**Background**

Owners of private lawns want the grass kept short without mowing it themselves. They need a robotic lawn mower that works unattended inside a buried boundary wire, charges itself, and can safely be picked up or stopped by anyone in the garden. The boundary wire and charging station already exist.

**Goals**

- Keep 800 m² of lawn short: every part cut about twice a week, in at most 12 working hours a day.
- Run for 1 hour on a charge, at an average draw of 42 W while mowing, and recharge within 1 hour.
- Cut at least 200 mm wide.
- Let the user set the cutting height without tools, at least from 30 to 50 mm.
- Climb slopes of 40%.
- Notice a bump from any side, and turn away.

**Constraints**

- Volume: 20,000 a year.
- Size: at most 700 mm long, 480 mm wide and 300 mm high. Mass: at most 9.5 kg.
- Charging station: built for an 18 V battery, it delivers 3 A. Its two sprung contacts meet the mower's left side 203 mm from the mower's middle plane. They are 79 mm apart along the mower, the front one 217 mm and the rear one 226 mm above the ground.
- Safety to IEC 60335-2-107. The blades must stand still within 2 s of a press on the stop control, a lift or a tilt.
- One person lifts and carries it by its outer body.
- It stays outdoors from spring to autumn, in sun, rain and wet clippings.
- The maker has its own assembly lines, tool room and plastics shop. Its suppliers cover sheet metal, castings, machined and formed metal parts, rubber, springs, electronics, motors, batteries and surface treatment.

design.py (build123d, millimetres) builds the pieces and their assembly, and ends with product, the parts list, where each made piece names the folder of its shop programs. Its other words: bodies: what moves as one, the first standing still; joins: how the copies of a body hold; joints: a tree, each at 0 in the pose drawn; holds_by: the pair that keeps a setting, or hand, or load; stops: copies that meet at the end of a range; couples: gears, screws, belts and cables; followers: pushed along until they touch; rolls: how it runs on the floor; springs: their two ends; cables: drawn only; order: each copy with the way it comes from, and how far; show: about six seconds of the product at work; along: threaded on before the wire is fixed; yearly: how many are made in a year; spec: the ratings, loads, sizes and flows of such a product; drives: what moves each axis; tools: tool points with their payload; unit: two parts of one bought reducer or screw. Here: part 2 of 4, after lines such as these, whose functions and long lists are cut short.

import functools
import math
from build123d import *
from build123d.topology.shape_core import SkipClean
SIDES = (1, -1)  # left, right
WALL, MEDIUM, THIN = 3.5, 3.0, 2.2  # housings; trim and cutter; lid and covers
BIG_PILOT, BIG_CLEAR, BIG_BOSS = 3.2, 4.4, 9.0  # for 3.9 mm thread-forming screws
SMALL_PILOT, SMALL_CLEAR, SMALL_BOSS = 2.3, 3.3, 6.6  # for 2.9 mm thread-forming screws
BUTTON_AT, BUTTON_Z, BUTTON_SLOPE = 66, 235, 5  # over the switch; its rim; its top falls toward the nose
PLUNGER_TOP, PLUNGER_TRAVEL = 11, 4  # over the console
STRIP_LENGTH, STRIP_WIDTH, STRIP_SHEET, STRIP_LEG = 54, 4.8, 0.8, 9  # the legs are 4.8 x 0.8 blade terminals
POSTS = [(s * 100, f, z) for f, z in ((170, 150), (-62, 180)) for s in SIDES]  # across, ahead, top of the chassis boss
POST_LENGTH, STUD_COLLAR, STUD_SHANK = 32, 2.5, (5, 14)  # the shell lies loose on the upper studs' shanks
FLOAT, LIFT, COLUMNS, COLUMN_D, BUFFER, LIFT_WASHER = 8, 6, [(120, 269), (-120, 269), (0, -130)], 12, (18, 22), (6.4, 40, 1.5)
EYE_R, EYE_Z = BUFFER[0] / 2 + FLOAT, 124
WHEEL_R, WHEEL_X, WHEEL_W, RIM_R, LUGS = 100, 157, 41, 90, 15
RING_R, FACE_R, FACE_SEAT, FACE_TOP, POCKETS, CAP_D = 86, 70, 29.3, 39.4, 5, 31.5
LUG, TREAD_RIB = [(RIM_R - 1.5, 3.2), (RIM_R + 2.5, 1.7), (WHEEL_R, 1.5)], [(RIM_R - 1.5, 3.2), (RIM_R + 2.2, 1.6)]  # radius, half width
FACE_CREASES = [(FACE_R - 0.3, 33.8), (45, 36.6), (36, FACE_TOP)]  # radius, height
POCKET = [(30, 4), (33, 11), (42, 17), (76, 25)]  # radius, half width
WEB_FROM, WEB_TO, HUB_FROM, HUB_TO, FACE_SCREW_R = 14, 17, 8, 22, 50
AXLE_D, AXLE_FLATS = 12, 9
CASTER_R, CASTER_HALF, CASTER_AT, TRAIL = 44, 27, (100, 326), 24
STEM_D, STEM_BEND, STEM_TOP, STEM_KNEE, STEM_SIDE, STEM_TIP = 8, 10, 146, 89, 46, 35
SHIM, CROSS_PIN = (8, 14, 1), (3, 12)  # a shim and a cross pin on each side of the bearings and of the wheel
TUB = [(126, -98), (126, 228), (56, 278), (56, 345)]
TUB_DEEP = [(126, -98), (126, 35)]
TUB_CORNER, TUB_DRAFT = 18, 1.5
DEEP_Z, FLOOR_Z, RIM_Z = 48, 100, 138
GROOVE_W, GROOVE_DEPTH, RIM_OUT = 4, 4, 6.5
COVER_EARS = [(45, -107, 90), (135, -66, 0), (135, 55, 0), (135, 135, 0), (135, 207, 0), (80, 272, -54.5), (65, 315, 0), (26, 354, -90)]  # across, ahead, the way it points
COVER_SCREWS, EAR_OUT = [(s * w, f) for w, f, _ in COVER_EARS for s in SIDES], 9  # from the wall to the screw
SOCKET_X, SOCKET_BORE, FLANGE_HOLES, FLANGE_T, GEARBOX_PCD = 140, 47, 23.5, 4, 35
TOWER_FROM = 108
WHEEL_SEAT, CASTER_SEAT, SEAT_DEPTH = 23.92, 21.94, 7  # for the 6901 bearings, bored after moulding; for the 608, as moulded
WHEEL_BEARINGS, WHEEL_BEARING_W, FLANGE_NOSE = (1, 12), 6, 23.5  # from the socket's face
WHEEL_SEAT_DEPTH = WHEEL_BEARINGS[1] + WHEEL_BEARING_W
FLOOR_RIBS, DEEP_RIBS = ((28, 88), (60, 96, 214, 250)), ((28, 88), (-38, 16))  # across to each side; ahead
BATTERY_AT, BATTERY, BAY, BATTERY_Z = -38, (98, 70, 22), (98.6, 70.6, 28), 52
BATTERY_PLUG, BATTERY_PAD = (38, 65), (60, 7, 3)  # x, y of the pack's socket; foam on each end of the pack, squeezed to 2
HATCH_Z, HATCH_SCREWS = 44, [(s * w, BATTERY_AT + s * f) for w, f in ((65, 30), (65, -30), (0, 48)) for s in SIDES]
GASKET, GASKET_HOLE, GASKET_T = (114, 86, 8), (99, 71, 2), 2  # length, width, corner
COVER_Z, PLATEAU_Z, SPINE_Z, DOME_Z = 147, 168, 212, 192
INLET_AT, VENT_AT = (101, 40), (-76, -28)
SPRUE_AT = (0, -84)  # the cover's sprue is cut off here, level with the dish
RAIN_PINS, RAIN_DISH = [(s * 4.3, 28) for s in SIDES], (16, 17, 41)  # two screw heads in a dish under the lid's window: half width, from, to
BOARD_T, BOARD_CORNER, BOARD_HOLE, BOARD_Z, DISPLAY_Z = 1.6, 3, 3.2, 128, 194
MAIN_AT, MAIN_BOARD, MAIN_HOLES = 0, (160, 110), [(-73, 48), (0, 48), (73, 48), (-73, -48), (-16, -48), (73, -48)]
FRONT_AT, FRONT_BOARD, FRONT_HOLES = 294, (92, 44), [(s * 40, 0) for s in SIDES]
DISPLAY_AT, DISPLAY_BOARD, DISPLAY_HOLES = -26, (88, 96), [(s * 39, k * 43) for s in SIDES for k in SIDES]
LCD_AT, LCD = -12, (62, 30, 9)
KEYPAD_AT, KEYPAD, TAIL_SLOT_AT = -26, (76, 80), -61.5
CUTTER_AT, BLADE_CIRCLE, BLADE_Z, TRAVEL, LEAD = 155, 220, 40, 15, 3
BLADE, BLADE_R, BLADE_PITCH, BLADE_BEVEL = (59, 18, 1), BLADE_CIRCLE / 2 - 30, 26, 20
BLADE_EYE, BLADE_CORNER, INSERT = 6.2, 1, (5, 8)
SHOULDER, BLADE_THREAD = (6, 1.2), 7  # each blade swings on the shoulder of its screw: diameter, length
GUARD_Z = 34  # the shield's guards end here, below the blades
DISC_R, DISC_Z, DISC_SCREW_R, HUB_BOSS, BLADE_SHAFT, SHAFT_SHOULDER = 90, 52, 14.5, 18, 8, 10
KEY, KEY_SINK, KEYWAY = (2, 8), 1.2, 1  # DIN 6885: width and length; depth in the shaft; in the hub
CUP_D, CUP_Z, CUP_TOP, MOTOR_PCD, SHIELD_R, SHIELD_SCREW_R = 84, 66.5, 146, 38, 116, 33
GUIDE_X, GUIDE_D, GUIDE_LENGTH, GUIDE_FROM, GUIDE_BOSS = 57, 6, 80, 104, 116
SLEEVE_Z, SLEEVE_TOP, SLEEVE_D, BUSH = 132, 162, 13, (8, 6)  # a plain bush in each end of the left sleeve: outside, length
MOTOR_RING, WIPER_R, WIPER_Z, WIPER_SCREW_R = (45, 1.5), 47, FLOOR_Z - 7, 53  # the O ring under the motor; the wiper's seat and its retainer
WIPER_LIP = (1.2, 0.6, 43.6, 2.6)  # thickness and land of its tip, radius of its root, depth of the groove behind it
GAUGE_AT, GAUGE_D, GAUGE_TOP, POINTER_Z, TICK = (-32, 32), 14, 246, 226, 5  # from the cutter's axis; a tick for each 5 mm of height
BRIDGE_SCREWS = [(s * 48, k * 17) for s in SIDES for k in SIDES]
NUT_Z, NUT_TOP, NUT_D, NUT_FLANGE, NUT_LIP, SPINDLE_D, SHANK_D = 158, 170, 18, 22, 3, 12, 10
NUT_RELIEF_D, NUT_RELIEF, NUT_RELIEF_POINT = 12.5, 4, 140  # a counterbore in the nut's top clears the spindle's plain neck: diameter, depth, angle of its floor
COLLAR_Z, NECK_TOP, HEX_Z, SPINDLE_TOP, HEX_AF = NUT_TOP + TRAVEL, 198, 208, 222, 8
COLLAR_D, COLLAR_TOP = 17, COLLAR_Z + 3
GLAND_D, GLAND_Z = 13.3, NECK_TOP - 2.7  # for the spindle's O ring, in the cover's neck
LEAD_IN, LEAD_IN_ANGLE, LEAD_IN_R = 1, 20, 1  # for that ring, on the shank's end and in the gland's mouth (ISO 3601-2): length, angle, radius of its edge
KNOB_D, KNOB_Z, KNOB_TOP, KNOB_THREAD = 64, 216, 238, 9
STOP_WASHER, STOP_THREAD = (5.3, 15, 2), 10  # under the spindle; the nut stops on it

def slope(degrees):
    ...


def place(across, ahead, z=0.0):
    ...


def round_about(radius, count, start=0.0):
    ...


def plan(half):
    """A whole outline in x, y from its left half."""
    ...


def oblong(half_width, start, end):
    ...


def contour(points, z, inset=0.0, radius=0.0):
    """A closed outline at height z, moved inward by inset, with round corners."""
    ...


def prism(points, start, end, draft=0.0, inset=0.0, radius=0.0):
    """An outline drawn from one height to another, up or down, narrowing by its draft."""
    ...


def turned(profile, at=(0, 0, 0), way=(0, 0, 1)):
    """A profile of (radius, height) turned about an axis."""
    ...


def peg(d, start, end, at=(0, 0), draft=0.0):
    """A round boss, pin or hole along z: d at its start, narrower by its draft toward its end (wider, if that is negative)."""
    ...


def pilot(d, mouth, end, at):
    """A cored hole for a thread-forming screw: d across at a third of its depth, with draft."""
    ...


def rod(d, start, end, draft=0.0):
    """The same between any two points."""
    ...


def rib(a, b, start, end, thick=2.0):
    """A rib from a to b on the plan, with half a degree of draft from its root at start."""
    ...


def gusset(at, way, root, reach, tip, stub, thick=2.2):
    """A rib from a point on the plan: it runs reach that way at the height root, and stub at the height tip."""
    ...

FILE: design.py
def make_shell_post():
    """A rubber column with a socket for a ball stud in each end."""
    half = POST_LENGTH / 2
    with BuildPart() as post:
        with BuildSketch(Plane.XZ):
            with BuildLine():
                Polyline((3.3, half - 2.7), (3.3, half - 0.6), (3.9, half), (6.2, half), (6.6, 0), (3.2, 0), (3.3, half - 7.3))
                ThreePointArc((3.3, half - 7.3), (4, half - 5), (3.3, half - 2.7))
            make_face()
            mirror(about=Plane.XZ)
        revolve(axis=Axis.Z)
    return post.part


def make_stop_buffer():
    """A rubber sleeve on the foot of a stop column."""
    outside, length = BUFFER
    with BuildPart() as buffer:
        with BuildSketch(Plane.XZ):
            Polygon((COLUMN_D / 2 - 0.2, 0), (outside / 2 - 1, 0), (outside / 2, 1), (outside / 2, length), (COLUMN_D / 2 + 0.5, length), (COLUMN_D / 2, length - 1), align=None)
        revolve(axis=Axis.Z)
    return buffer.part


# ---------------------------------------------------------------- chassis

def tub_inset(z):
    """How far the tub's wall has drawn in at this height."""
    return (RIM_Z - z) * slope(TUB_DRAFT)


@functools.cache
def tub_form(wall=0.0):
    """The tub's two depths as one body, wall inside its outer face."""
    top = RIM_Z - GROOVE_DEPTH - WALL
    return prism(plan(TUB), top, FLOOR_Z + wall, TUB_DRAFT, wall, TUB_CORNER).fuse(
        prism(plan(TUB_DEEP), FLOOR_Z + wall, DEEP_Z + wall, TUB_DRAFT, wall + (top - FLOOR_Z - wall) * slope(TUB_DRAFT), TUB_CORNER),
        prism(plan(TUB), top, RIM_Z + bool(wall), -0.6 if wall else 0, wall, TUB_CORNER))


def flange_screws():
    return [(a * FLANGE_HOLES, WHEEL_R + b * FLANGE_HOLES) for a in SIDES for b in SIDES]


def socket_bores(side):
    """The holes of one motor socket, which a slide forms."""
    at = lambda x, y=0, z=WHEEL_R: (side * x, y, z)
    bore = turned([(0, -22), (SOCKET_BORE / 2 - 0.2, -22), (SOCKET_BORE / 2, -2.7), (25, -2.7), (25, -0.4), (25.4, 0), (25.4, 1), (0, 1)], at(SOCKET_X), (side, 0, 0))
    return [bore, *(rod(BIG_PILOT + 0.15, at(SOCKET_X + 1, y, z), at(TUB[0][0] - tub_inset(z) - 1, y, z), 0.7) for y, z in flange_screws())]


def board_posts():
    return [(x, y - MAIN_AT) for x, y in MAIN_HOLES] + [(x, y - FRONT_AT) for x, y in FRONT_HOLES]


def floor_ribs(grid, start, end, floor, high):
    """Ribs along and across one floor of the tub, from wall to wall."""
    lines = [(place(s * w, start), place(s * w, end)) for w in grid[0] for s in SIDES] + [(place(-TUB[0][0], f), place(TUB[0][0], f)) for f in grid[1]]
    return [piece for a, b in lines for piece in rib(a, b, floor + WALL - 1, floor + high, 2.4).intersect(tub_form(WALL / 2)).solids()]


def ears(end, *ribs):
    """The ears for the cover's screws, from the rim to the height end. Each widens into the flange; it and its ribs are drawn about the screw, with the wall toward -x."""
    root, r = 1 - EAR_OUT, BIG_BOSS / 2 + 1.3
    ear = prism([(root, -12), (r, -r), (r, r), (root, 12)], RIM_Z, end, 1, 0, 3).fuse(*ribs)
    return [ear.rotate(Axis.Z, 90 + s * (way - 90)).translate(place(s * w, f)) for w, f, way in COVER_EARS for s in SIDES]


def eyes():
    """Each eye stands out from the tub's wall on a plate with two ribs."""
    r, reach = EYE_R + MEDIUM, 33
    eye = peg(2 * r, RIM_Z, EYE_Z, draft=1).fuse(prism([(-reach + 2, -r + 1), (0, -r + 1), (0, r - 1), (-reach + 2, r - 1)], RIM_Z, RIM_Z - WALL, 1),
                                                 *(rib((-reach, s * (r - 3.2)), (-2, s * (r - 3.2)), RIM_Z - 1, EYE_Z + 1, 2.8) for s in SIDES))
    return [eye.rotate(Axis.Z, way).translate(place(w, f)) for (w, f), way in zip(COLUMNS, (COVER_EARS[5][2], 180 - COVER_EARS[5][2], 90))]


def wiper_screws():
    return round_about(WIPER_SCREW_R, 3, 90)


def make_chassis_tub():
    centre, (caster_x, caster_f), seat = (0, -CUTTER_AT), CASTER_AT, CASTER_SEAT / 2
    bay = oblong(BAY[0] / 2, BATTERY_AT - BAY[1] / 2, BATTERY_AT + BAY[1] / 2)
    chimneys = [p for p in board_posts() if p[1] > 0]
    with BuildPart() as tub:
        add(tub_form())
        # Rim with the seal's groove, the cover's bosses, the eyes, and an arm with a bearing tower for each caster
        add(prism(plan(TUB), RIM_Z, RIM_Z - GROOVE_DEPTH - WALL, 1, -RIM_OUT, TUB_CORNER))
        add(ears(RIM_Z - WALL, peg(BIG_BOSS + 1, RIM_Z - 1, RIM_Z - 16, draft=1), rib((-EAR_OUT - 2, 0), (0, 0), RIM_Z - 1, RIM_Z - 15, 2.8)) + eyes())
        for s in SIDES:
            add(prism([(s * w, -f) for w, f in ((58, 290), (caster_x + 4, caster_f - 12), (caster_x + 4, caster_f + 12), (58, 332))], RIM_Z, RIM_Z - WALL, 1))
            add([rib((s * 54, -f), (s * caster_x, -caster_f + d), RIM_Z - 1, TOWER_FROM + 2, 2.8) for f, d in ((295, 8), (326, -8))])
            add(peg(28.6, RIM_Z, TOWER_FROM, (s * caster_x, -caster_f), 0.6))
            # Motor socket: a spigot and four ribbed bosses
            add(rod(54, (s * SOCKET_X, 0, WHEEL_R), (s * 121, 0, WHEEL_R), -1))
            add([rod(BIG_BOSS, (s * SOCKET_X, y, z), (s * 121, y, z), -1) for y, z in flange_screws()])
            add([rib((y * 0.7, (z - WHEEL_R) * 0.7), (y, z - WHEEL_R), -19, 0, 2.6).transform_shape(Plane((s * SOCKET_X, 0, WHEEL_R), x_dir=(0, 1, 0), z_dir=(s, 0, 0)).reverse_transform) for y, z in flange_screws()])
        add(tub_form(WALL), mode=Mode.SUBTRACT)
        add(prism(plan(TUB), RIM_Z - GROOVE_DEPTH, RIM_Z + 1, -1, -GROOVE_W, TUB_CORNER).cut(prism(plan(TUB), RIM_Z - GROOVE_DEPTH, RIM_Z + 1, 1, 0, TUB_CORNER)), mode=Mode.SUBTRACT)
        add(floor_ribs(FLOOR_RIBS, TUB_DEEP[1][1] - WALL, TUB[-1][1], FLOOR_Z, 15) + floor_ribs(DEEP_RIBS, TUB_DEEP[0][1], TUB_DEEP[1][1], DEEP_Z, 22))
        # Battery bay, open below, and the bosses of its hatch
        add(prism(bay, DEEP_Z + 1, DEEP_Z + BAY[2] + WALL, 1, -WALL - 0.5, 3))
        add([peg(BIG_BOSS, DEEP_Z + 1, DEEP_Z + 17, (w, -f), 1) for w, f in HATCH_SCREWS])
        # Well for the motor cup, with the wiper's seat below, ribs, and bosses for the guide pins
        add(turned([(0, WIPER_Z), (50, WIPER_Z), (50.2, FLOOR_Z + 1), (45.7, FLOOR_Z + 1), (45.3, 126), (0, 126)], (*centre, 0)))
        add([peg(SMALL_BOSS + 0.6, WIPER_Z, FLOOR_Z + 1, (x, y - CUTTER_AT), -1) for x, y in wiper_screws()])
        add([rib((x * 0.55, y * 0.55 - CUTTER_AT), (x, y - CUTTER_AT), FLOOR_Z + 1, FLOOR_Z + 12, 2.2) for x, y in round_about(80, 6, 30)])
        add([peg(12, FLOOR_Z + 1, GUIDE_BOSS, (s * GUIDE_X, -CUTTER_AT), 1) for s in SIDES])
        # Posts for the boards; the tall ones are hollow
        add([peg(SMALL_BOSS, BOARD_Z, FLOOR_Z + 1, p, -0.6) for p in board_posts() if p[1] < 0])
        add([turned([(0, DEEP_Z + 1), (7, DEEP_Z + 1), (5, BOARD_Z - 13), (SMALL_BOSS / 2 + 0.2, BOARD_Z - 11), (SMALL_BOSS / 2, BOARD_Z), (0, BOARD_Z)], (*p, 0)) for p in chimneys])
        with BuildPart(mode=Mode.SUBTRACT):
            add(prism(bay, DEEP_Z + BAY[2], DEEP_Z - 1, -1, 0, 0.5))
            add(peg(15, DEEP_Z + BAY[2] - 1, DEEP_Z + BAY[2] + 5, BATTERY_PLUG))
            add([peg(9, DEEP_Z - 1, BOARD_Z - 14.5, p, 1.6) for p in chimneys])
            add([pilot(SMALL_PILOT, BOARD_Z + 1, BOARD_Z - 11 if p[1] > 0 else FLOOR_Z + WALL, p) for p in board_posts()])
            add([pilot(SMALL_PILOT, WIPER_Z - 1, FLOOR_Z + 1.2, (x, y - CUTTER_AT)) for x, y in wiper_screws()])
            add([turned([(0, EYE_Z - 1), (EYE_R, EYE_Z - 1), (EYE_R, EYE_Z), (EYE_R + 0.15, RIM_Z - 1), (EYE_R + 1.6, RIM_Z + 1), (0, RIM_Z + 1)], place(w, f)) for w, f in COLUMNS])
            add(turned([(0, WIPER_Z - 1), (WIPER_R + 0.4, WIPER_Z - 1), (WIPER_R, WIPER_Z + 0.6), (WIPER_R, FLOOR_Z - 1), (CUP_D / 2 + 0.3, FLOOR_Z - 1), (CUP_D / 2 + 0.6, 127), (0, 127)], (*centre, 0)))
            add([turned([(0, GUIDE_FROM), (2.97, GUIDE_FROM), (2.97, GUIDE_BOSS - 0.5), (3.9, GUIDE_BOSS + 0.5), (0, GUIDE_BOSS + 0.5)], (s * GUIDE_X, -CUTTER_AT, 0)) for s in SIDES])
            add([pilot(BIG_PILOT, RIM_Z + 1, RIM_Z - 17, (w, -f)) for w, f in COVER_SCREWS] + [pilot(BIG_PILOT, DEEP_Z - 1, DEEP_Z + 14, (w, -f)) for w, f in HATCH_SCREWS])
            add([turned([(0, TOWER_FROM - 1), (11.9, TOWER_FROM - 1), (seat, TOWER_FROM + 0.5), (seat, TOWER_FROM + SEAT_DEPTH), (9.8, TOWER_FROM + SEAT_DEPTH),
                         (10.1, RIM_Z - SEAT_DEPTH), (seat, RIM_Z - SEAT_DEPTH), (seat, RIM_Z - 0.5), (11.9, RIM_Z + 1), (0, RIM_Z + 1)], (s * caster_x, -caster_f, 0)) for s in SIDES])
            add(socket_bores(1) + socket_bores(-1))
    return tub.part


def make_cover_seal():
    with BuildPart() as seal:
        add(prism(plan(TUB), RIM_Z - GROOVE_DEPTH, RIM_Z - 0.4, 0, -GROOVE_W + 0.3, TUB_CORNER))
        add(prism(plan(TUB), RIM_Z - GROOVE_DEPTH - 1, RIM_Z, 0, -0.3, TUB_CORNER), mode=Mode.SUBTRACT)
    return seal.part


def cover_form(wall=0.0):
    """The cover's roof: low in front, higher over the main board, with a console under the lid and a dome over the cutter."""
    low = RIM_Z + WALL - 4 * bool(wall)
    return prism(plan(TUB), low, COVER_Z - wall, 2, wall - 0.3 * bool(wall), TUB_CORNER).fuse(
        prism(oblong(118, -93, 72), COVER_Z - 4, PLATEAU_Z - wall, 3, wall, 14), prism(oblong(57, -86, 125), COVER_Z - 4.5, SPINE_Z - wall, 2, wall, 10).cut(prism(oblong(70, 96 - wall, 200), DOME_Z - 8, 230, -2)),
        prism(oblong(72, 90, CUTTER_AT + 54), COVER_Z - 5, DOME_Z - wall, 2, wall, 24))


def spindle_bore():
    """The spindle's bearing in the cover's neck, and over it the O ring's gland with its lead-in."""
    guide, gland, mouth = SHANK_D / 2 + 0.12, GLAND_D / 2, GLAND_D / 2 + LEAD_IN * slope(LEAD_IN_ANGLE)
    with BuildPart() as bore:
        with BuildSketch(Plane.XZ) as profile:
            Polygon((0, COLLAR_TOP), (SHANK_D / 2 + 0.9, COLLAR_TOP), (guide, COLLAR_TOP + 1.5), (guide, GLAND_Z), (gland, GLAND_Z), (gland, NECK_TOP - LEAD_IN), (mouth, NECK_TOP),
                    (mouth, NECK_TOP + 1), (0, NECK_TOP + 1), align=None)
            fillet(profile.vertices().sort_by_distance((gland, NECK_TOP - LEAD_IN, 0))[0], LEAD_IN_R)
        revolve(axis=Axis.Z)
    return bore.part

def make_chassis_cover():
    centre, roof, pin_top = (0, -CUTTER_AT), SPINE_Z - WALL, GUIDE_FROM + GUIDE_LENGTH
    display = [(x, y - DISPLAY_AT) for x, y in DISPLAY_HOLES]
    with BuildPart() as cover:
        add(prism(plan(TUB), RIM_Z, RIM_Z + WALL, 1, -RIM_OUT, TUB_CORNER))
        add(ears(RIM_Z + WALL, *(gusset((-EAR_OUT - 1.5, s * 5.7), 0, RIM_Z + 2.5, EAR_OUT + 4, COVER_Z - 0.3, 3.5) for s in SIDES)))
        add(prism(plan(TUB), RIM_Z, RIM_Z - 1.1, 3, -2.7, TUB_CORNER).cut(prism(plan(TUB), RIM_Z, RIM_Z - 1.1, -3, -1.3, TUB_CORNER)))  # the tongue presses the seal in by a fifth
        add(cover_form())
        add(cover_form(WALL), mode=Mode.SUBTRACT)
        # Bosses for the posts, the spindle, the guide pins and the display board; a dish with a weep notch holds a little rain round the rain pins
        for w, f, z in POSTS:
            level = (PLATEAU_Z if z > PLATEAU_Z else COVER_Z) - 1
            add([peg(11, z, level, (w, -f), -1), peg(BIG_BOSS, level, z - 16, (w, -f), 1)])
        add([peg(19.2, DOME_Z - 1, NECK_TOP, centre, 1), *(peg(11, DOME_Z - 1, pin_top - 6, (s * GUIDE_X, -CUTTER_AT), 1) for s in SIDES)])
        add([peg(SMALL_BOSS, DISPLAY_Z + BOARD_T, roof + 1, p, -0.6) for p in display])
        add(prism(oblong(*RAIN_DISH), SPINE_Z - 1, SPINE_Z + 4, 1, 0, 5).cut(prism(oblong(*RAIN_DISH), SPINE_Z, SPINE_Z + 5, -10, 2.6, 5), prism(oblong(30, 28, 30), SPINE_Z + 2, SPINE_Z + 5, -3)))
        add(peg(6.2, SPINE_Z - 1, SPINE_Z + 4, SPRUE_AT, 1))
        with BuildPart(mode=Mode.SUBTRACT):
            add([peg(BIG_CLEAR, RIM_Z - 1, RIM_Z + WALL + 1, (w, -f)) for w, f in COVER_SCREWS] + [pilot(BIG_PILOT, z + 1, z - 13, (w, -f)) for w, f, z in POSTS])
            add(spindle_bore().translate((*centre, 0)))
            add([pilot(SMALL_PILOT, DISPLAY_Z, roof, p) for p in display] + [peg(3.2, roof - 1, SPINE_Z + 1, (w, -f)) for w, f in RAIN_PINS])
            add(peg(GAUGE_D + 0.15, DOME_Z - WALL - 1, DOME_Z + 1, Vector(centre) + Vector(GAUGE_AT), -0.6))
            add([turned([(0, pin_top - 7), (4.8, pin_top - 7), (GUIDE_D / 2 + 0.45, pin_top - 5), (GUIDE_D / 2 + 0.35, pin_top + 1.5), (0, pin_top + 1.5)], (s * GUIDE_X, -CUTTER_AT, 0)) for s in SIDES])
            add([*(peg(12.3, PLATEAU_Z - 4, PLATEAU_Z + 1, place(*at)) for at in (INLET_AT, VENT_AT)), peg(12.2, roof - 1, SPINE_Z + 1, (0, -BUTTON_AT))])
            add([prism(oblong(LCD[0] / 2 - 3, LCD_AT - LCD[1] / 2 + 3, LCD_AT + LCD[1] / 2 - 3), roof - 1, SPINE_Z + 1, -2, 0, 2), prism(oblong(8, TAIL_SLOT_AT - 1.5, TAIL_SLOT_AT + 1.5), roof - 1, SPINE_Z + 1, -2, 0, 1)])
    return cover.part


def make_battery_hatch():
    """Drawn about the middle of the battery bay."""
    screws, bay = [(w, BATTERY_AT - f) for w, f in HATCH_SCREWS], oblong(BAY[0] / 2, -BAY[1] / 2, BAY[1] / 2)
    with BuildPart() as hatch:
        add(prism(oblong(72, -57, 57), HATCH_Z + 2.6, HATCH_Z, 2, 0, 8))
        add([peg(BIG_BOSS, HATCH_Z + 2, DEEP_Z, p, 1) for p in screws])
        add(prism(bay, HATCH_Z + 2, DEEP_Z + 2, 1, -0.2, 2).cut(prism(bay, HATCH_Z + 2, DEEP_Z + 2, -1, 1.8, 2)))  # a lip holds the gasket and enters the bay
        add([rib((x, -BAY[1] / 2 + 0.6), (x, BAY[1] / 2 - 0.6), HATCH_Z + 2, BATTERY_Z) for x in (-36, -12, 12, 36)])  # the battery stands on these
        add([rib((-BAY[0] / 2 + 0.6, s * 18), (BAY[0] / 2 - 0.6, s * 18), HATCH_Z + 2, BATTERY_Z - 0.5) for s in SIDES])
        add([peg(BIG_CLEAR, HATCH_Z - 1, DEEP_Z + 1, p) for p in screws], mode=Mode.SUBTRACT)
    return hatch.part


def make_hatch_gasket():
    with BuildPart() as gasket:
        with BuildSketch():
            RectangleRounded(*GASKET)
            RectangleRounded(*GASKET_HOLE, mode=Mode.SUBTRACT)
        extrude(amount=GASKET_T)
    return gasket.part


def bare_board(size, holes):
    with BuildPart() as board:
        with BuildSketch():
            RectangleRounded(*size, BOARD_CORNER)
            with Locations(*holes):
                Circle(BOARD_HOLE / 2, mode=Mode.SUBTRACT)
        extrude(amount=BOARD_T)
    return board.part


def make_main_board():
    return bare_board(MAIN_BOARD, MAIN_HOLES)


def make_front_board():
    return bare_board(FRONT_BOARD, FRONT_HOLES)


def make_display_board():
    return bare_board(DISPLAY_BOARD, DISPLAY_HOLES)


# ---------------------------------------------------------------- wheels: z is the axle, outward

def make_motor_flange():
    """Carries the gearmotor, two wheel bearings and their seal; z = 0 lies on the socket."""
    with BuildPart() as flange:
        add(prism(oblong(30, -30, 30), 0, FLANGE_T, 1, 0, 6.5))
        add(turned([(21.3, -5), (SOCKET_BORE / 2 - 0.7, -5), (SOCKET_BORE / 2 - 0.15, -4.2), (SOCKET_BORE / 2 - 0.1, 0), (21.15, 0)]))
        add(peg(29, FLANGE_T - 1, FLANGE_NOSE, draft=0.6))
        add([gusset((0, 0), way, FLANGE_T - 1, 28, WHEEL_SEAT_DEPTH, 15, 2.6) for way in (45, 135, 225, 315)])
        with BuildPart(mode=Mode.SUBTRACT):
            add(turned([(0, -1), (12.9, -1), (WHEEL_SEAT / 2, 0.4), (WHEEL_SEAT / 2, WHEEL_SEAT_DEPTH), (10.97, WHEEL_SEAT_DEPTH), (10.97, FLANGE_NOSE - 0.5), (11.9, FLANGE_NOSE + 1), (0, FLANGE_NOSE + 1)]))
            add([peg(3.4, -1, FLANGE_T + 1, p) for p in round_about(GEARBOX_PCD / 2, 4)] + [peg(BIG_CLEAR, -1, FLANGE_T + 1, (y, z - WHEEL_R)) for y, z in flange_screws()])
    return flange.part


def make_bearing_spacer():
    """Stands between the outer rings of the two wheel bearings."""
    high, r = WHEEL_BEARINGS[1] - WHEEL_BEARINGS[0] - WHEEL_BEARING_W, WHEEL_SEAT / 2 - 0.1
    with BuildPart() as spacer:
        with BuildSketch(Plane.XZ):
            Polygon((10, 0), (r, 0), (r - 0.08, high), (10.08, high), align=None)
        revolve(axis=Axis.Z)
    return spacer.part


def make_drive_wheel():
    middle, inside = WHEEL_W / 2, RIM_R - 3.4
    with BuildPart() as wheel:
        with BuildSketch(Plane.XZ):
            Polygon((0, HUB_FROM), (9.6, HUB_FROM), (9.7, WEB_FROM), (inside - 0.2, WEB_FROM), (inside + 0.1, 0), (RIM_R - 1, 0), (RIM_R - 0.35, 0.8), (RIM_R, middle), (RIM_R - 0.35, WHEEL_W - 0.8), (RIM_R - 1, WHEEL_W),
                    (inside, WHEEL_W), (inside - 0.3, WEB_TO), (9.7, WEB_TO), (9.6, HUB_TO), (0, HUB_TO), align=None)
        revolve(axis=Axis.Z)
        # Two rows of lugs with flared roots, staggered by half a pitch, and a low rib between each two
        for end, start in ((WHEEL_W - 0.9, 0), (0.9, 180 / LUGS)):
            for half, turn in ((LUG, start), (TREAD_RIB, start + 180 / LUGS)):
                bar = prism([(r, -w) for r, w in half] + [(r, w) for r, w in reversed(half)], middle, end, 0.8, 0.03, 1)
                add([bar.rotate(Axis.Z, turn + 360 * k / LUGS) for k in range(LUGS)])
        # Ribs on the inner side, and seats for the red ring on the outer
        add([rib((x * 0.1, y * 0.1), (x, y), WEB_FROM + 1, HUB_FROM + 0.5) for x, y in round_about(inside + 1, 2 * POCKETS, 18)])
        add([rib((x * 0.72, y * 0.72), (x, y), WEB_TO - 1, FACE_SEAT - 2) for x, y in round_about(inside + 1, 2 * POCKETS, 18)])
        with BuildSketch(Plane.XY.offset(HUB_FROM)):
            Circle(AXLE_D / 2 + 0.05)
            Rectangle(AXLE_FLATS + 0.1, AXLE_D + 1, mode=Mode.INTERSECT)
        extrude(amount=HUB_TO - HUB_FROM, mode=Mode.SUBTRACT)
        add([peg(SMALL_CLEAR, WEB_FROM - 1, WEB_TO + 1, p) for p in round_about(FACE_SCREW_R, POCKETS, 180 / POCKETS)], mode=Mode.SUBTRACT)
    return wheel.part


def make_wheel_ring():
    with BuildPart() as ring:
        with BuildSketch(Plane.XZ):
            Polygon((FACE_R - 5, FACE_SEAT - 2), (FACE_R + 2.2, FACE_SEAT - 2), (FACE_R + 2.3, 32.3), (RING_R - 3.5, WHEEL_W - 3.9), (RING_R - 2.1, WHEEL_W - 3.9), (RING_R - 1.9, FACE_SEAT + 3), (RING_R, FACE_SEAT + 3), (RING_R - 0.15, WHEEL_W),
                    (RING_R - 1.2, WHEEL_W), (FACE_R + 0.2, 33.5), (FACE_R + 0.1, FACE_SEAT), (FACE_R - 5, FACE_SEAT), align=None)
        revolve(axis=Axis.Z)
        add(prism(oblong(2.5, FACE_R - 1, FACE_R + 1.2), 32, 37, -2), mode=Mode.SUBTRACT)  # a notch to pry at
    return ring.part


def face_form(wall=0.0):
    cone = turned([(0, FACE_SEAT - bool(wall)), (FACE_R - 0.2 - wall, FACE_SEAT - bool(wall)), *((min(r, FACE_R - 0.3 - wall), z - wall) for r, z in FACE_CREASES), (0, FACE_TOP - wall)])
    pocket = prism([(r, -w) for r, w in POCKET] + [(r, w) for r, w in reversed(POCKET)], FACE_SEAT + THIN - wall * 1.6, FACE_TOP + 1, -22, 2.4 - wall * 0.45)
    return cone.cut(*(pocket.rotate(Axis.Z, 360 * k / POCKETS) for k in range(POCKETS)))


def make_wheel_face():
    screws = round_about(FACE_SCREW_R, POCKETS, 180 / POCKETS)
    with BuildPart() as face:
        add(face_form())
        add(face_form(THIN), mode=Mode.SUBTRACT)
        add([peg(CAP_D + 4.4, FACE_TOP - 1, FACE_SEAT, draft=1)] + [peg(SMALL_BOSS, WEB_TO, 35, p, -0.6) for p in screws])
        add(turned([(0, FACE_SEAT - 1), (CAP_D / 2 - 2, FACE_SEAT - 1), (CAP_D / 2 - 1.8, FACE_SEAT + 2), (CAP_D / 2 + 0.15, FACE_SEAT + 2), (CAP_D / 2 + 0.25, FACE_TOP - 1.1),
                    (CAP_D / 2 + 1.4, FACE_TOP + 0.4), (0, FACE_TOP + 0.4)]), mode=Mode.SUBTRACT)
        add([pilot(SMALL_PILOT, WEB_TO - 1, 33.4, p) for p in screws], mode=Mode.SUBTRACT)
    return face.part


CATCH_R, CATCH_Z, CATCH_BARB, CATCH_ROOM = 13.5, FACE_SEAT - 0.55, 0.8, 3.6  # the cap's two catches: outer face, crest, height of the barb, half width of their notches


def make_wheel_cap():
    r, low, corners = CAP_D / 2, FACE_SEAT + 2, round_about(12, 3)
    strip = lambda barb: [(CATCH_R - 1.3, -2.2), (CATCH_R + barb, -2.2), (CATCH_R + barb, 2.2), (CATCH_R - 1.3, 2.2)]
    rows = ((FACE_TOP - 1.5, 0), (CATCH_Z + CATCH_BARB, 0), (CATCH_Z, CATCH_BARB), (CATCH_Z - 0.5, CATCH_BARB), (CATCH_Z - 2.4, -0.2))  # the barb's back slopes at 45 degrees, so that the cap pulls off
    catch = Solid.make_loft([contour(strip(barb), z, (FACE_TOP - 1.5 - z) * slope(0.6)) for z, barb in rows], ruled=True)
    with BuildPart() as cap:
        with BuildSketch(Plane.XZ):
            Polygon((0, FACE_TOP - 2), (r - 1.7, FACE_TOP - 2), (r - 1.5, low), (r - 0.5, low), (r, low + 0.8), (r, low + 3.4), (r - 0.1, FACE_TOP - 0.5), (r - 0.6, FACE_TOP), (0, FACE_TOP), align=None)
        revolve(axis=Axis.Z)
        add(prism(oblong(r + 1, -CATCH_ROOM, CATCH_ROOM), FACE_TOP - 2, low - 1), mode=Mode.SUBTRACT)
        add([catch.rotate(Axis.Z, turn) for turn in (0, 180)])
        add(prism(oblong(1.5, -3, 3), FACE_TOP - 2.1, FACE_TOP + 1, -1).translate((r + 0.2, 0, 0)), mode=Mode.SUBTRACT)  # a notch to pry at
        add(prism(corners, FACE_TOP, FACE_TOP + 0.8, 30, 0, 1.5))
        add(prism(corners, FACE_TOP + 0.9, FACE_TOP + 0.1, 30, 1.8), mode=Mode.SUBTRACT)
    return cap.part


def make_caster_half():
    """Two of these are welded face to face; the step in the seam changes sides every quarter turn."""
    r, half, bore = CASTER_R, CASTER_HALF, STEM_D / 2 + 0.13
    with BuildPart() as shell:
        with BuildSketch(Plane.XZ):
            with BuildLine():
                ThreePointArc((r, 0), (r - 3.8, 15), (r - 15, half))
                Polyline((r - 15, half), (r - 19, half), (r - 22, half - 2), (bore + 4, half - 2), (bore + 3, half), (bore + 0.4, half), (bore, half - 0.5), (bore, half - 3.4), (bore + 0.6, 0),
                         (bore + 2.8, 0), (bore + 3.1, half - 5), (r - 21, half - 5), (r - 18, half - 3), (r - 16.2, half - 3))
                ThreePointArc((r - 16.2, half - 3), (r - 6.5, 13.6), (r - 3, 0))
                Line((r - 3, 0), (r, 0))
            make_face()
        revolve(axis=Axis.Z)
        step = lambda outer, inner, low, high, turn, start: Solid.revolve(Face(Wire.make_polygon([(inner, 0, low), (outer, 0, low), (outer, 0, high), (inner, 0, high)])), turn, Axis.Z).rotate(Axis.Z, start)
        add([step(r - 1.7, r - 2.9, -1.2, 0.3, 86, a + 2) for a in (0, 180)])
        add([step(r - 1.6, r - 4, -1, 1.3, 88, a + 1) for a in (90, 270)], mode=Mode.SUBTRACT)
    return shell.part


STEM_PATH = [(0, 0, STEM_TOP), (0, 0, STEM_KNEE), (STEM_SIDE, 0, STEM_KNEE), (STEM_SIDE, TRAIL, CASTER_R), (-STEM_TIP, TRAIL, CASTER_R)]

PIN_OFF = SHIM[2] + CROSS_PIN[0] / 2
STEM_PINS, AXLE_PINS = (TOWER_FROM - PIN_OFF, RIM_Z + 0.3 + PIN_OFF), [s * (CASTER_HALF + 0.25 + PIN_OFF) for s in SIDES]


def cross_pins():
    """Where the pins lie: along z, each on the neutral axis of the rod's bending."""
    return [Pos(0, 0, z) * Rot(0, 90, 0) for z in STEM_PINS] + [Pos(x, TRAIL, CASTER_R) * Rot(90, 0, 0) for x in AXLE_PINS]


def make_caster_stem():
    """One bent rod is both swivel and axle; it trails toward +y."""
    with BuildPart() as stem:
        with BuildLine() as path:
            FilletPolyline(*STEM_PATH, radius=STEM_BEND)
        with BuildSketch(Plane.XY.offset(STEM_TOP)):
            Circle(STEM_D / 2)
        sweep(path=path.line)
        chamfer([stem.faces().sort_by(Axis.Z)[-1].edge(), stem.faces().sort_by(Axis.X)[0].edge()], 0.5)
        with Locations(*cross_pins()):
            Cylinder(CROSS_PIN[0] / 2, STEM_D + 1, mode=Mode.SUBTRACT)
    return stem.part


# ---------------------------------------------------------------- cutter: z is the spindle

def slotted_guide():
    """The second sleeve's hole is a slot in line with the first, so that the pins' distance may stray."""
    r = GUIDE_D / 2 + 0.12
    rows = ((SLEEVE_Z - 1, 0.7), (SLEEVE_Z + 0.5, 0.12), (CUP_TOP - 2.9, 0), (CUP_TOP + 1, 0))
    return Solid.make_loft([contour(oblong(r + 0.5, -r, r), z, -more, r - 0.2) for z, more in rows], ruled=True).translate((-GUIDE_X, 0, 0))


def make_motor_cup():
    (bore, cord), floor = MOTOR_RING, CUP_Z + MEDIUM
    r, foot = CUP_D / 2, CUP_D / 2 - (CUP_TOP - CUP_Z) * slope(0.55)
    shield, seat = round_about(SHIELD_SCREW_R, 4, 45), BUSH[0] / 2 - 0.03
    with BuildPart() as cup:
        add(turned([(0, CUP_Z), (foot - 0.8, CUP_Z), (foot, CUP_Z + 0.8), (r, CUP_TOP), (0, CUP_TOP)]))
        add(prism(plan([(53, -23), (GUIDE_X + 8, -5), (GUIDE_X + 8, 5), (53, 23)]), CUP_TOP, CUP_TOP - MEDIUM, 1, 0, 3))
        add([peg(SLEEVE_D, CUP_TOP, end, (s * GUIDE_X, 0), 0.6) for s, end in ((1, SLEEVE_TOP), (1, SLEEVE_Z), (-1, SLEEVE_Z))] + [peg(SMALL_BOSS, CUP_TOP - 1, CUP_TOP - 10, p, 1) for p in BRIDGE_SCREWS])
        add(turned([(0, CUP_Z + MEDIUM), (foot - 2.6, CUP_Z + MEDIUM), (r - 2.6, CUP_TOP - 0.5), (r - 1.4, CUP_TOP + 1), (0, CUP_TOP + 1)]), mode=Mode.SUBTRACT)
        add([peg(BIG_BOSS - 0.4, CUP_Z + 1, CUP_Z + 17, p, 1) for p in shield])
        with BuildPart(mode=Mode.SUBTRACT):
            add([peg(25.2, CUP_Z - 1, CUP_Z + 4), *(peg(4.5, CUP_Z - 1, CUP_Z + 4, p) for p in round_about(MOTOR_PCD / 2, 4)), *(pilot(BIG_PILOT, CUP_Z - 1, CUP_Z + 14.5, p) for p in shield)])
            add([turned([(0, end - s), (seat + 0.9, end - s), (seat, end + s * 0.5), (seat, end + s * BUSH[1]), (GUIDE_D / 2 + 0.4, end + s * BUSH[1]), (GUIDE_D / 2 + 0.3, CUP_TOP), (0, CUP_TOP)], (GUIDE_X, 0, 0))
                 for s, end in zip(SIDES, (SLEEVE_Z, SLEEVE_TOP))] + [slotted_guide()])
            add(peg(bore + 2 * cord + 1.3, floor - 0.77 * cord, floor + 1).cut(peg(bore - 0.1, CUP_Z, floor + 1)))  # the O ring's groove, outside the motor's screws
            add([pilot(SMALL_PILOT, CUP_TOP + 1, CUP_TOP - 11, p) for p in BRIDGE_SCREWS])
    return cup.part


def make_cup_wiper():
    """Its rim is 0.9 larger than its seat, and its lip 1.1 to 1.7 smaller than the cup. The lip bends back into the groove behind it."""
    lip, rim, high = CUP_D / 2 - 1.2, WIPER_R + 0.45, FLOOR_Z - 1 - WIPER_Z
    thick, land, root, groove = WIPER_LIP
    with BuildPart() as wiper:
        with BuildSketch(Plane.XZ):
            Polygon((lip, 0), (lip + thick, 0), (root, groove), (root + 0.8, groove), (root + 1, 0), (rim, 0), (rim, high - 0.8), (WIPER_R - 0.2, high), (root, high), (lip, land), align=None)
        revolve(axis=Axis.Z)
    return wiper.part


def make_wiper_retainer():
    """Screwed under the wiper's seat, it keeps the cup from dragging the wiper out."""
    with BuildPart() as retainer:
        add([peg(2 * WIPER_R + 7, THIN, 0, draft=1), *(peg(9, THIN, 0, p, 1) for p in wiper_screws())])
        add([peg(CUP_D + 3, THIN + 1, -1, draft=-1), *(peg(SMALL_CLEAR, -1, THIN + 1, p) for p in wiper_screws())], mode=Mode.SUBTRACT)
    return retainer.part


def lead_slot():
    """The way out of the cup for the motor's lead."""
    return prism(oblong(6, -50, -20), CUP_TOP - 4, NUT_TOP, -1, 0, 3)


def make_nut_bridge():
    seat, top = NUT_Z + NUT_LIP, NUT_TOP - 3
    with BuildPart() as bridge:
        add(prism(oblong(52, -22, 22), CUP_TOP, CUP_TOP + 2.5, 1, 0, 4))
        add(turned([(0, CUP_TOP), (CUP_D / 2, CUP_TOP), (CUP_D / 2 - 0.1, CUP_TOP + 2.5), (39.3, CUP_TOP + 2.5), (34, top), (12.5, top), (12.4, NUT_TOP), (0, NUT_TOP)]))
        add([peg(16, CUP_TOP, CUP_TOP + 2.5, GAUGE_AT, 1), rib(Vector(GAUGE_AT) * 0.92, Vector(GAUGE_AT) * 1.08, CUP_TOP + 1, POINTER_Z, 4)])  # the pointer of the height gauge
        add(turned([(36, CUP_TOP - 2.5), (38.7, CUP_TOP - 2.5), (39.2, CUP_TOP - 1.8), (39.25, CUP_TOP), (36, CUP_TOP)]))  # a pilot in the cup
        add(turned([(0, CUP_TOP - 3), (37, CUP_TOP - 3), (36.7, CUP_TOP + 1), (32, top - MEDIUM), (12.5, top - MEDIUM), (12.4, seat), (NUT_D / 2 + 0.5, seat), (NUT_D / 2 - 0.04, seat + 0.6), (NUT_D / 2 - 0.04, NUT_TOP + 1), (0, NUT_TOP + 1)]), mode=Mode.SUBTRACT)
        add([peg(SMALL_CLEAR, CUP_TOP - 1, CUP_TOP + 4, p) for p in BRIDGE_SCREWS] + [lead_slot(), peg(SLEEVE_D + 1, CUP_TOP - 1, CUP_TOP + 4, (GUIDE_X, 0), -1)], mode=Mode.SUBTRACT)
    return bridge.part


def make_height_gauge():
    """A clear, shut tube on the cover. The bridge's pointer rises in it, against ticks from 25 to 55 mm."""
    r, foot, wall = GAUGE_D / 2, DOME_Z - WALL, THIN
    at = lambda z: r - (z - DOME_Z) * slope(0.6)
    with BuildPart() as gauge:
        with BuildSketch(Plane.XZ):
            Polygon((r - wall + 0.6, foot), (r - 0.3, foot), (r, foot + 0.6), (r, DOME_Z), (r + 3, DOME_Z), (r + 2.95, DOME_Z + wall), (r, DOME_Z + wall), (at(GAUGE_TOP), GAUGE_TOP - 0.8), (at(GAUGE_TOP) - 0.8, GAUGE_TOP),
                    (0, GAUGE_TOP), (0, GAUGE_TOP - wall), (at(GAUGE_TOP) - wall, GAUGE_TOP - wall), (r - wall, foot + 1), align=None)
        revolve(axis=Axis.Z)
        for rise in range(-TRAVEL, TRAVEL + 1, TICK):  # toward the tail; the ends and the middle are longer
            with Locations((0, at(POINTER_Z + rise), POINTER_Z + rise)):
                Box(GAUGE_D, 0.6 if rise % TRAVEL else 1.4, 0.8, mode=Mode.SUBTRACT)
    return gauge.part


def make_height_nut():
    top, r = NUT_TOP - NUT_Z, NUT_RELIEF_D / 2
    with BuildPart() as nut:
        with BuildSketch(Plane.XZ):
            Polygon((SPINDLE_D / 2, 0), (NUT_FLANGE / 2, 0), (NUT_FLANGE / 2, NUT_LIP), (NUT_D / 2, NUT_LIP), (NUT_D / 2, top - 0.5), (NUT_D / 2 - 0.5, top), (SPINDLE_D / 2, top), align=None)
        revolve(axis=Axis.Z)
        with BuildSketch(Plane.XZ):
            Polygon((0, top - NUT_RELIEF - r / slope(NUT_RELIEF_POINT / 2)), (r, top - NUT_RELIEF), (r, top), (0, top), align=None)
        revolve(axis=Axis.Z, mode=Mode.SUBTRACT)
    return nut.part


SPINDLE_FROM = NUT_Z - TRAVEL
SPINDLE_THREAD = COLLAR_Z - LEAD - 0.5


def make_height_spindle():
    with BuildPart() as spindle:
        with BuildSketch(Plane.XZ) as profile:
            Polygon((0, SPINDLE_FROM), (SPINDLE_D / 2, SPINDLE_FROM), (SPINDLE_D / 2, SPINDLE_THREAD), (SHANK_D / 2, SPINDLE_THREAD), (SHANK_D / 2, COLLAR_Z), (COLLAR_D / 2, COLLAR_Z), (COLLAR_D / 2, COLLAR_TOP),
                    (SHANK_D / 2, COLLAR_TOP), (SHANK_D / 2, HEX_Z - LEAD_IN), (SHANK_D / 2 - LEAD_IN * slope(LEAD_IN_ANGLE), HEX_Z), (0, HEX_Z), align=None)
            fillet(profile.vertices().sort_by_distance((SHANK_D / 2, HEX_Z - LEAD_IN, 0))[0], LEAD_IN_R)
        revolve(axis=Axis.Z)
        with BuildSketch(Plane.XY.offset(HEX_Z)):
            RegularPolygon(HEX_AF / 2, 6, major_radius=False)
        extrude(amount=SPINDLE_TOP - HEX_Z)
        add([peg(4, SPINDLE_TOP, SPINDLE_TOP - KNOB_THREAD), peg(3.3, SPINDLE_TOP, SPINDLE_TOP - KNOB_THREAD - 3)], mode=Mode.SUBTRACT)
        add([peg(5, SPINDLE_FROM, SPINDLE_FROM + STOP_THREAD), peg(4.2, SPINDLE_FROM, SPINDLE_FROM + STOP_THREAD + 3)], mode=Mode.SUBTRACT)
    return spindle.part


def make_height_knob():
    r = KNOB_D / 2
    form = lambda wall: turned([(0, KNOB_Z - bool(wall)), (r - wall, KNOB_Z - bool(wall)), (r - 0.8 - wall, KNOB_TOP - 2 - wall * 0.5), (r - 2.8 - wall * 0.5, KNOB_TOP - wall), (0, KNOB_TOP - wall)]).cut(
        *(peg(14 + 2 * wall, KNOB_Z - 2, KNOB_TOP + 1, p, -2) for p in round_about(r + 4.5, 8, 22.5)))
    with BuildPart() as knob:
        add(form(0))
        add(form(2.5), mode=Mode.SUBTRACT)
        add(peg(16, NECK_TOP + 0.05, KNOB_TOP - 1, draft=-0.6))  # the cutter hangs on this hub
        add([peg(SHANK_D + 0.2, HEX_Z + 0.5, NECK_TOP - 1, draft=-1), prism(round_about((HEX_AF + 0.05) / math.sqrt(3), 6), SPINDLE_TOP, HEX_Z, -0.6), peg(4.5, SPINDLE_TOP, SPINDLE_TOP + 4), peg(9.6, SPINDLE_TOP + 3, KNOB_TOP + 1, draft=-1)], mode=Mode.SUBTRACT)
    return knob.part


def make_blade_shield():
    top, r = CUP_Z, SHIELD_R
    with BuildPart() as shield:
        with BuildSketch(Plane.XZ):
            Polygon((24, top - 2.5), (r - 11, top - 2.5), (r - 2.6, top - 9), (r - 2.3, top - 14), (r, top - 14), (r - 0.3, top - 7.6), (r - 10, top), (44, top), (43.9, top + 5), (42.3, top + 5), (41.85, top + 4.2), (41.75, top), (24, top), align=None)
        revolve(axis=Axis.Z)
        add([rib((x * 0.42, y * 0.42), (x, y), top - 1, top + 4) for x, y in round_about(102, 8)])
        # A guard hangs from the wall on each side, and ends below the blades
        guard = Face(Wire.make_polygon([(r - 1.9, 0, GUARD_Z), (r + 0.2, 0, GUARD_Z), (r - 0.1, 0, top - 13), (r - 2.2, 0, top - 13)]))
        add([Solid.revolve(guard, 90, Axis.Z).rotate(Axis.Z, turn) for turn in (-45, 135)])
        add([peg(BIG_CLEAR, top - 3, top + 1, p) for p in round_about(SHIELD_SCREW_R, 4, 45)], mode=Mode.SUBTRACT)
    return shield.part


HUB_FOOT, HUB_SEAT, HUB_TOP, HUB_FLANGE = DISC_Z - 7, DISC_Z + MEDIUM, DISC_Z + MEDIUM + 7, 39
KEY_Z, HUB_WASHER = HUB_TOP - 1 - KEY[1] / 2, (4.3, 12, 1)


def make_disc_hub():
    """Keyed to the shaft, and drawn against its shoulder by a screw in its end."""
    with BuildPart() as hub:
        with BuildSketch(Plane.XZ):
            Polygon((BLADE_SHAFT / 2, HUB_FOOT), (HUB_BOSS / 2 - 0.5, HUB_FOOT), (HUB_BOSS / 2, HUB_FOOT + 0.5), (HUB_BOSS / 2, HUB_SEAT), (HUB_FLANGE / 2, HUB_SEAT), (HUB_FLANGE / 2, HUB_TOP), (BLADE_SHAFT / 2, HUB_TOP), align=None)
        revolve(axis=Axis.Z)
        add([peg(4, HUB_SEAT, HUB_TOP, p) for p in round_about(DISC_SCREW_R, 3, 60)], mode=Mode.SUBTRACT)
        with Locations((0, 0, HUB_FOOT)):
            Box(BLADE_SHAFT / 2 + KEYWAY, KEY[0], HUB_TOP - HUB_FOOT, align=(Align.MIN, Align.CENTER, Align.MIN), mode=Mode.SUBTRACT)
    return hub.part


def blade_screws():
    """One to a blade, which swings on it; z is the blade's seat."""
    return [Vector(BLADE_R - BLADE_PITCH / 2, 0, BLADE_Z + BLADE[2]).rotate(Axis.Z, 90 * k) for k in range(4)]


def make_blade_disc():
    """A dished disc. The four blades swing under its rim, each on a round seat and a shouldered screw in a brass insert."""
    low, rim = BLADE_Z + BLADE[2], BLADE_Z + 2
    with BuildPart() as disc:
        with BuildSketch(Plane.XZ):
            Polygon((HUB_BOSS / 2 + 0.1, DISC_Z), (25, DISC_Z), (46, rim), (DISC_R, rim), (DISC_R - 0.1, rim + MEDIUM), (47, rim + MEDIUM), (26, DISC_Z + MEDIUM), (HUB_BOSS / 2 + 0.5, DISC_Z + MEDIUM), (HUB_BOSS / 2 + 0.1, DISC_Z + MEDIUM - 0.5), align=None)
        revolve(axis=Axis.Z)
        add([peg(BLADE[1], rim + 0.5, low, p, 5) for p in blade_screws()])
        add([peg(2 * INSERT[0] + 0.4, p.Z + 1.5, p.Z + INSERT[1] + 1, p, 1) for p in blade_screws()])
        add([peg(INSERT[0] - 0.1, p.Z, p.Z + INSERT[1] + 2, p) for p in blade_screws()] + [peg(4.5, DISC_Z - 1, DISC_Z + 4, p) for p in round_about(DISC_SCREW_R, 3, 60)], mode=Mode.SUBTRACT)
    return disc.part


def make_blade():
    """Ground on both long edges, for both ways of turning, and alike at both ends, so that it can be turned round."""
    length, width, t = BLADE
    bevel = t / slope(BLADE_BEVEL)
    with BuildPart() as blade:
        with BuildSketch():
            RectangleRounded(length, width, BLADE_CORNER)
            with GridLocations(BLADE_PITCH, 0, 2, 1):
                Circle(BLADE_EYE / 2, mode=Mode.SUBTRACT)
        extrude(amount=t)
        with BuildSketch(Plane.YZ):
            Polygon((-width / 2, 0), (width / 2, 0), (width / 2 - bevel, t), (-width / 2 + bevel, t), align=None)
        extrude(amount=length, both=True, mode=Mode.INTERSECT)
    return blade.part


# ---------------------------------------------------------------- bought parts

def revolved(*profile):
    with BuildPart() as part:
        with BuildSketch(Plane.XZ):
            Polygon(*profile, align=None)
        revolve(axis=Axis.Z)
    return part.part


def ring(bore, outside, width):
    return revolved((bore / 2, 0), (outside / 2, 0), (outside / 2, width), (bore / 2, width))


def tapping_screw(d, length):
    with BuildPart() as screw:
        add(turned([(0, -length), (0.1 * d, -length), (d / 2, 0.8 * d - length), (d / 2, 0), (0.95 * d, 0), (0.95 * d, 0.48 * d), (0.62 * d, 0.83 * d), (0, 0.83 * d)]))
        with Locations((0, 0, 0.83 * d)):
            Box(d, 0.22 * d, 0.9 * d, mode=Mode.SUBTRACT)
            Box(0.22 * d, d, 0.9 * d, mode=Mode.SUBTRACT)
    return screw.part


def socket_screw(d, length, head, high, crown, key):
    with BuildPart() as screw:
        add(turned([(0, -length), (d / 2, -length), (d / 2, 0), (head / 2, 0), (head / 2, high * 0.25), (crown / 2, high), (0, high)]))
        add(prism(round_about(key / math.sqrt(3), 6), high, high * 0.4), mode=Mode.SUBTRACT)
    return screw.part


def hex_nut(d, across_flats, high, collar=0.0):
    with BuildPart() as nut:
        with BuildSketch():
            RegularPolygon(across_flats / 2, 6, major_radius=False)
        extrude(amount=high)
        if collar:
            add(peg(across_flats * 0.9, high, high + collar))
        add(peg(d, 0, high + collar), mode=Mode.SUBTRACT)
    return nut.part

def dowel(d, length):
    return revolved((0, 0), (0.4 * d, 0), (d / 2, 0.1 * d), (d / 2, length - 0.1 * d), (0.4 * d, length), (0, length))


def magnet(d, high):
    return revolved((0, 0), (d / 2 - 0.2, 0), (d / 2, 0.2), (d / 2, high - 0.2), (d / 2 - 0.2, high), (0, high))


def o_ring(bore, cord):
    with BuildPart() as part:
        Torus((bore + cord) / 2, cord / 2)
    return part.part


def make_blade_screw():
    """Its shoulder stands on the insert, and is 0.2 longer than the blade is thick; z = 0 lies under the head."""
    with BuildPart() as screw:
        add(socket_screw(4, SHOULDER[1] + BLADE_THREAD, 10, 2.2, 6, 2.5))
        add(peg(SHOULDER[0], 0, -SHOULDER[1]))
    return screw.part


def make_insert():
    return revolved((2, 0), (INSERT[0] / 2, 0), (INSERT[0] / 2, -INSERT[1]), (2, -INSERT[1]))


def make_key():
    """z runs along the shaft, and x outward from the floor of its keyway."""
    with BuildPart() as key:
        with BuildSketch(Plane.YZ):
            SlotOverall(KEY[1], KEY[0], rotation=90)
        extrude(amount=KEY[0])
    return key.part


def make_caster_bearing_outer():
    """With its two seals, which lie behind its faces."""
    return revolved((6.3, 0.4), (9.6, 0.4), (9.6, 0), (11, 0), (11, 7), (9.6, 7), (9.6, 6.6), (6.3, 6.6))


def ball_stud(d, length, point):
    """A ball on a hexagon collar, with a pointed shank below z = 0."""
    with BuildPart() as stud:
        add(turned([(0, -length), (d / 2 - point / 2, -length), (d / 2, point - length), (d / 2, 0), (3.2, 0), (3.2, STUD_COLLAR + 4), (0, STUD_COLLAR + 4)]))
        add(prism(round_about(11 / math.sqrt(3), 6), 0, STUD_COLLAR))
        with Locations((0, 0, STUD_COLLAR + 5)):
            Sphere(4)
    return stud.part


def make_gearbox():
    """Housing of the three planetary stages; z = 0 is its face."""
    with BuildPart() as case:
        add(turned([(13, -48), (16, -48), (16, -8), (21, -8), (21, 0), (11.95, 0), (11.95, 1), (10.3, 1), (10.3, -1), (AXLE_D / 2 + 0.05, -1), (AXLE_D / 2 + 0.05, -8), (13, -8)]))
        add([peg(3, 0, -8, p) for p in round_about(GEARBOX_PCD / 2, 4)], mode=Mode.SUBTRACT)
    return case.part


def make_wheel_stator():
    """With the housing of the spring-closed brake behind it."""
    return revolved((0, -124), (10.5, -124), (11, -123.5), (11, -98), (17, -98), (18, -97), (18, -48), (2.05, -48), (2.05, -54), (9.5, -54), (9.5, -90), (2.05, -90),
                    (2.05, -104), (8.5, -104), (8.5, -110), (2.05, -110), (2.05, -116), (0, -116))


def make_wheel_rotor():
    """With the brake's disc on its shaft."""
    return revolved((0, -115.9), (2, -115.9), (2, -108), (7.5, -108), (7.5, -106), (2, -106), (2, -88), (9, -88), (9, -56), (2, -56), (2, -47), (3, -47), (3, -42), (0, -42))


SHAFT_SEAT = WHEEL_X - SOCKET_X


def make_gearbox_output():
    """The planet carriers and the output shaft, with two flats and an M8 end."""
    with BuildPart() as shaft:
        add(turned([(0, -41.5), (12.5, -41.5), (12.5, -8.1), (AXLE_D / 2, -8.1), (AXLE_D / 2, SHAFT_SEAT + HUB_TO - 0.1), (4, SHAFT_SEAT + HUB_TO - 0.1), (4, SHAFT_SEAT + HUB_TO + 12), (0, SHAFT_SEAT + HUB_TO + 12)]))
        with Locations(*((s * (AXLE_FLATS / 2 + 2), 0, SHAFT_SEAT + HUB_FROM) for s in SIDES)):
            Box(4, AXLE_D, HUB_TO, align=(Align.CENTER, Align.CENTER, Align.MIN), mode=Mode.SUBTRACT)
    return shaft.part


def make_shaft_seal():
    return revolved((5.7, 0), (11.15, 0), (11.15, 5), (7, 5), (5.85, 4.4), (7, 3.6), (7, 1.2), (5.7, 0.6))


def make_blade_stator():
    """z = 0 is the motor's face; its shaft points down."""
    front, back = SHAFT_SHOULDER / 2 + 0.05, BLADE_SHAFT / 2 + 0.05
    with BuildPart() as case:
        add(turned([(front, -2), (12.5, -2), (12.5, 0), (26, 0), (26, 50), (24, 52), (0, 52), (0, 50), (back, 50), (back, 43), (14, 43), (14, 9), (front, 9)]))
        add([peg(4, 0, 8.5, p) for p in round_about(MOTOR_PCD / 2, 4)], mode=Mode.SUBTRACT)
    return case.part


MOTOR_Z = CUP_Z + MEDIUM
SHAFT_END, SHAFT_THREAD = HUB_FOOT + 0.5 - MOTOR_Z, 8


def make_blade_rotor():
    """Its shaft has a shoulder, a keyway and a tapped end."""
    r, shoulder = BLADE_SHAFT / 2, HUB_TOP - MOTOR_Z
    with BuildPart() as rotor:
        add(turned([(0, SHAFT_END), (r - 0.5, SHAFT_END), (r - 0.01, SHAFT_END + 0.5), (r - 0.01, shoulder), (SHAFT_SHOULDER / 2, shoulder), (SHAFT_SHOULDER / 2, 9.1), (13.5, 9.1), (13.5, 42), (r, 42), (r, 49.9), (0, 49.9)]))
        add([make_key().translate((r - KEY_SINK, 0, KEY_Z - MOTOR_Z)), peg(4, SHAFT_END, SHAFT_END + SHAFT_THREAD)], mode=Mode.SUBTRACT)
    return rotor.part


def make_battery():
    """Five 18650 cells side by side in their holder, with the protection board and a socket at one end."""
    with BuildPart() as pack:
        with BuildSketch(Plane.XZ):
            with GridLocations(19, 0, 5, 1):
                Circle(BATTERY[2] / 2)
        extrude(amount=BATTERY[1] / 2 - 2, both=True)
        with BuildSketch(Plane.XZ.offset(BATTERY[1] / 2 - 8), Plane.XZ.offset(-BATTERY[1] / 2)):
            RectangleRounded(BATTERY[0], BATTERY[2], 3)
        extrude(amount=8)
        with Locations((BATTERY_PLUG[0], BATTERY_PLUG[1] + BATTERY_AT, BATTERY[2] / 2 - 1)):
            Box(*SOCKET_SIZES["Battery"], align=(Align.CENTER, Align.CENTER, Align.MIN))
    return pack.part


def make_battery_pad():
    with BuildPart() as pad:
        Box(*BATTERY_PAD)
    return pad.part


SOCKET_SIZES = dict(Power=(9.7, 7.4, 17), Battery=(12.7, 7.4, 17), Motor=(18.7, 7.4, 17), Signal=(17.9, 4.5, 8))  # Micro-Fit 3.0 and JST PH, with their plugs


def socket(kind):
    """A keyed header with its latched plug."""
    length, width, high = SOCKET_SIZES[kind]
    with BuildPart() as part:
        Box(length, width, high * 0.7, align=(Align.CENTER, Align.CENTER, Align.MIN))
        Box(length - 1.6, width - 1.6, high, align=(Align.CENTER, Align.CENTER, Align.MIN))
        with Locations((0, width / 2, high * 0.4)):
            Box(3, 2, high * 0.6, align=(Align.CENTER, Align.CENTER, Align.MIN))
    return part.part


def make_tail_socket():
    """Its pins lie along x; it takes the keypad's flat tail from -y, under a locking slide."""
    with BuildPart() as part:
        Box(14.5, 5.5, 2.6, align=(Align.CENTER, Align.MAX, Align.MIN))
        with Locations((0, -5.8, 1.3)):
            Box(15.8, 1.2, 2.2)
            Box(9.2, 4, 0.5, mode=Mode.SUBTRACT)
    return part.part


def make_lcd():
    with BuildPart() as lcd:
        Box(*LCD, align=(Align.CENTER, Align.CENTER, Align.MIN))
        with Locations((0, 0, LCD[2])):
            Box(LCD[0] - 8, LCD[1] - 8, 1, mode=Mode.SUBTRACT)
    return lcd.part


def make_keypad():
    with BuildPart() as pad:
        with BuildSketch():
            RectangleRounded(*KEYPAD, 4)
        extrude(amount=0.8)
        with BuildSketch(Plane.XY.offset(0.8)):
            with Locations((0, 16)):
                with GridLocations(19, 16, 3, 2):
                    RectangleRounded(14, 10, 3)
            with Locations((32, 16)):  # on and off
                Circle(4)
            with Locations((0, KEYPAD_AT - LCD_AT)):
                RectangleRounded(LCD[0] - 8, LCD[1] - 8, 2)
        extrude(amount=0.5)
    return pad.part


def make_stop_switch():
    """z = 0 is the panel's face; M12 x 0.75 below it."""
    return revolved((0, -20), (5, -20), (5, -12), (6, -12), (6, 0), (8, 0), (8, 2), (5.5, 6), (3.05, 6), (3.05, -4), (0, -4))


def make_switch_plunger():
    return revolved((0, 0), (3, 0), (3, PLUNGER_TOP - 0.5), (2.5, PLUNGER_TOP), (0, PLUNGER_TOP))


def make_vent_plug():
    """A membrane under a cap: it lets the sealed chassis breathe and the buzzer be heard."""
    with BuildPart() as plug:
        add(turned([(3.5, -10), (6, -10), (6, 3), (7.8, 3), (7.8, 6), (6.5, 7), (0, 7), (0, 4), (3.5, 4)]))
        add(prism(round_about(16 / math.sqrt(3), 6), 0, 3).cut(peg(7, 0, 4)))
    return plug.part


SOCKET_RING = (12, 1.5)


def make_charging_socket():
    """z = 0 is the panel's face; M12 x 1.5 below it, and the plug's thread above. Its O ring lies in a groove under the hexagon."""
    bore, cord = SOCKET_RING
    with BuildPart() as inlet:
        add(prism(round_about(18 / math.sqrt(3), 6), 0, 3.5))
        add(peg(bore + 2 * cord + 1, -1, 0.77 * cord), mode=Mode.SUBTRACT)
        add(peg(12, -9, 13))
    return inlet.part


PLUG_Z, PLUG_REACH = 23, 30  # where the lead leaves the plug, toward +y


def make_charging_plug():
    with BuildPart() as angled:
        add([turned([(6, 4), (7.5, 4), (7.5, 16), (6, 16), (6, PLUG_Z + 6), (0, PLUG_Z + 6), (0, 13), (6, 13)]), rod(11, (0, 0, PLUG_Z), (0, PLUG_REACH, PLUG_Z), 3)])
    return angled.part


RECEPTACLE = (3.4, 7.2, 5.5, 10)  # thickness, width, length on the blade, length of the crimp and its sleeve


def make_receptacle():
    """z = 0 is the tip of the blade that it grips."""
    thick, wide, grip_length, sleeve = RECEPTACLE
    with BuildPart() as receptacle:
        with BuildSketch(Plane.XY.offset(-1.5)):
            RectangleRounded(thick, wide, 1.2)
        extrude(amount=grip_length + 1.5)
        add(peg(4, -sleeve, -1))
        Box(STRIP_SHEET - 0.04, STRIP_WIDTH, grip_length, align=(Align.CENTER, Align.CENTER, Align.MIN), mode=Mode.SUBTRACT)
    return receptacle.part


TERMINAL_T, TERMINAL_REACH = 0.6, 14
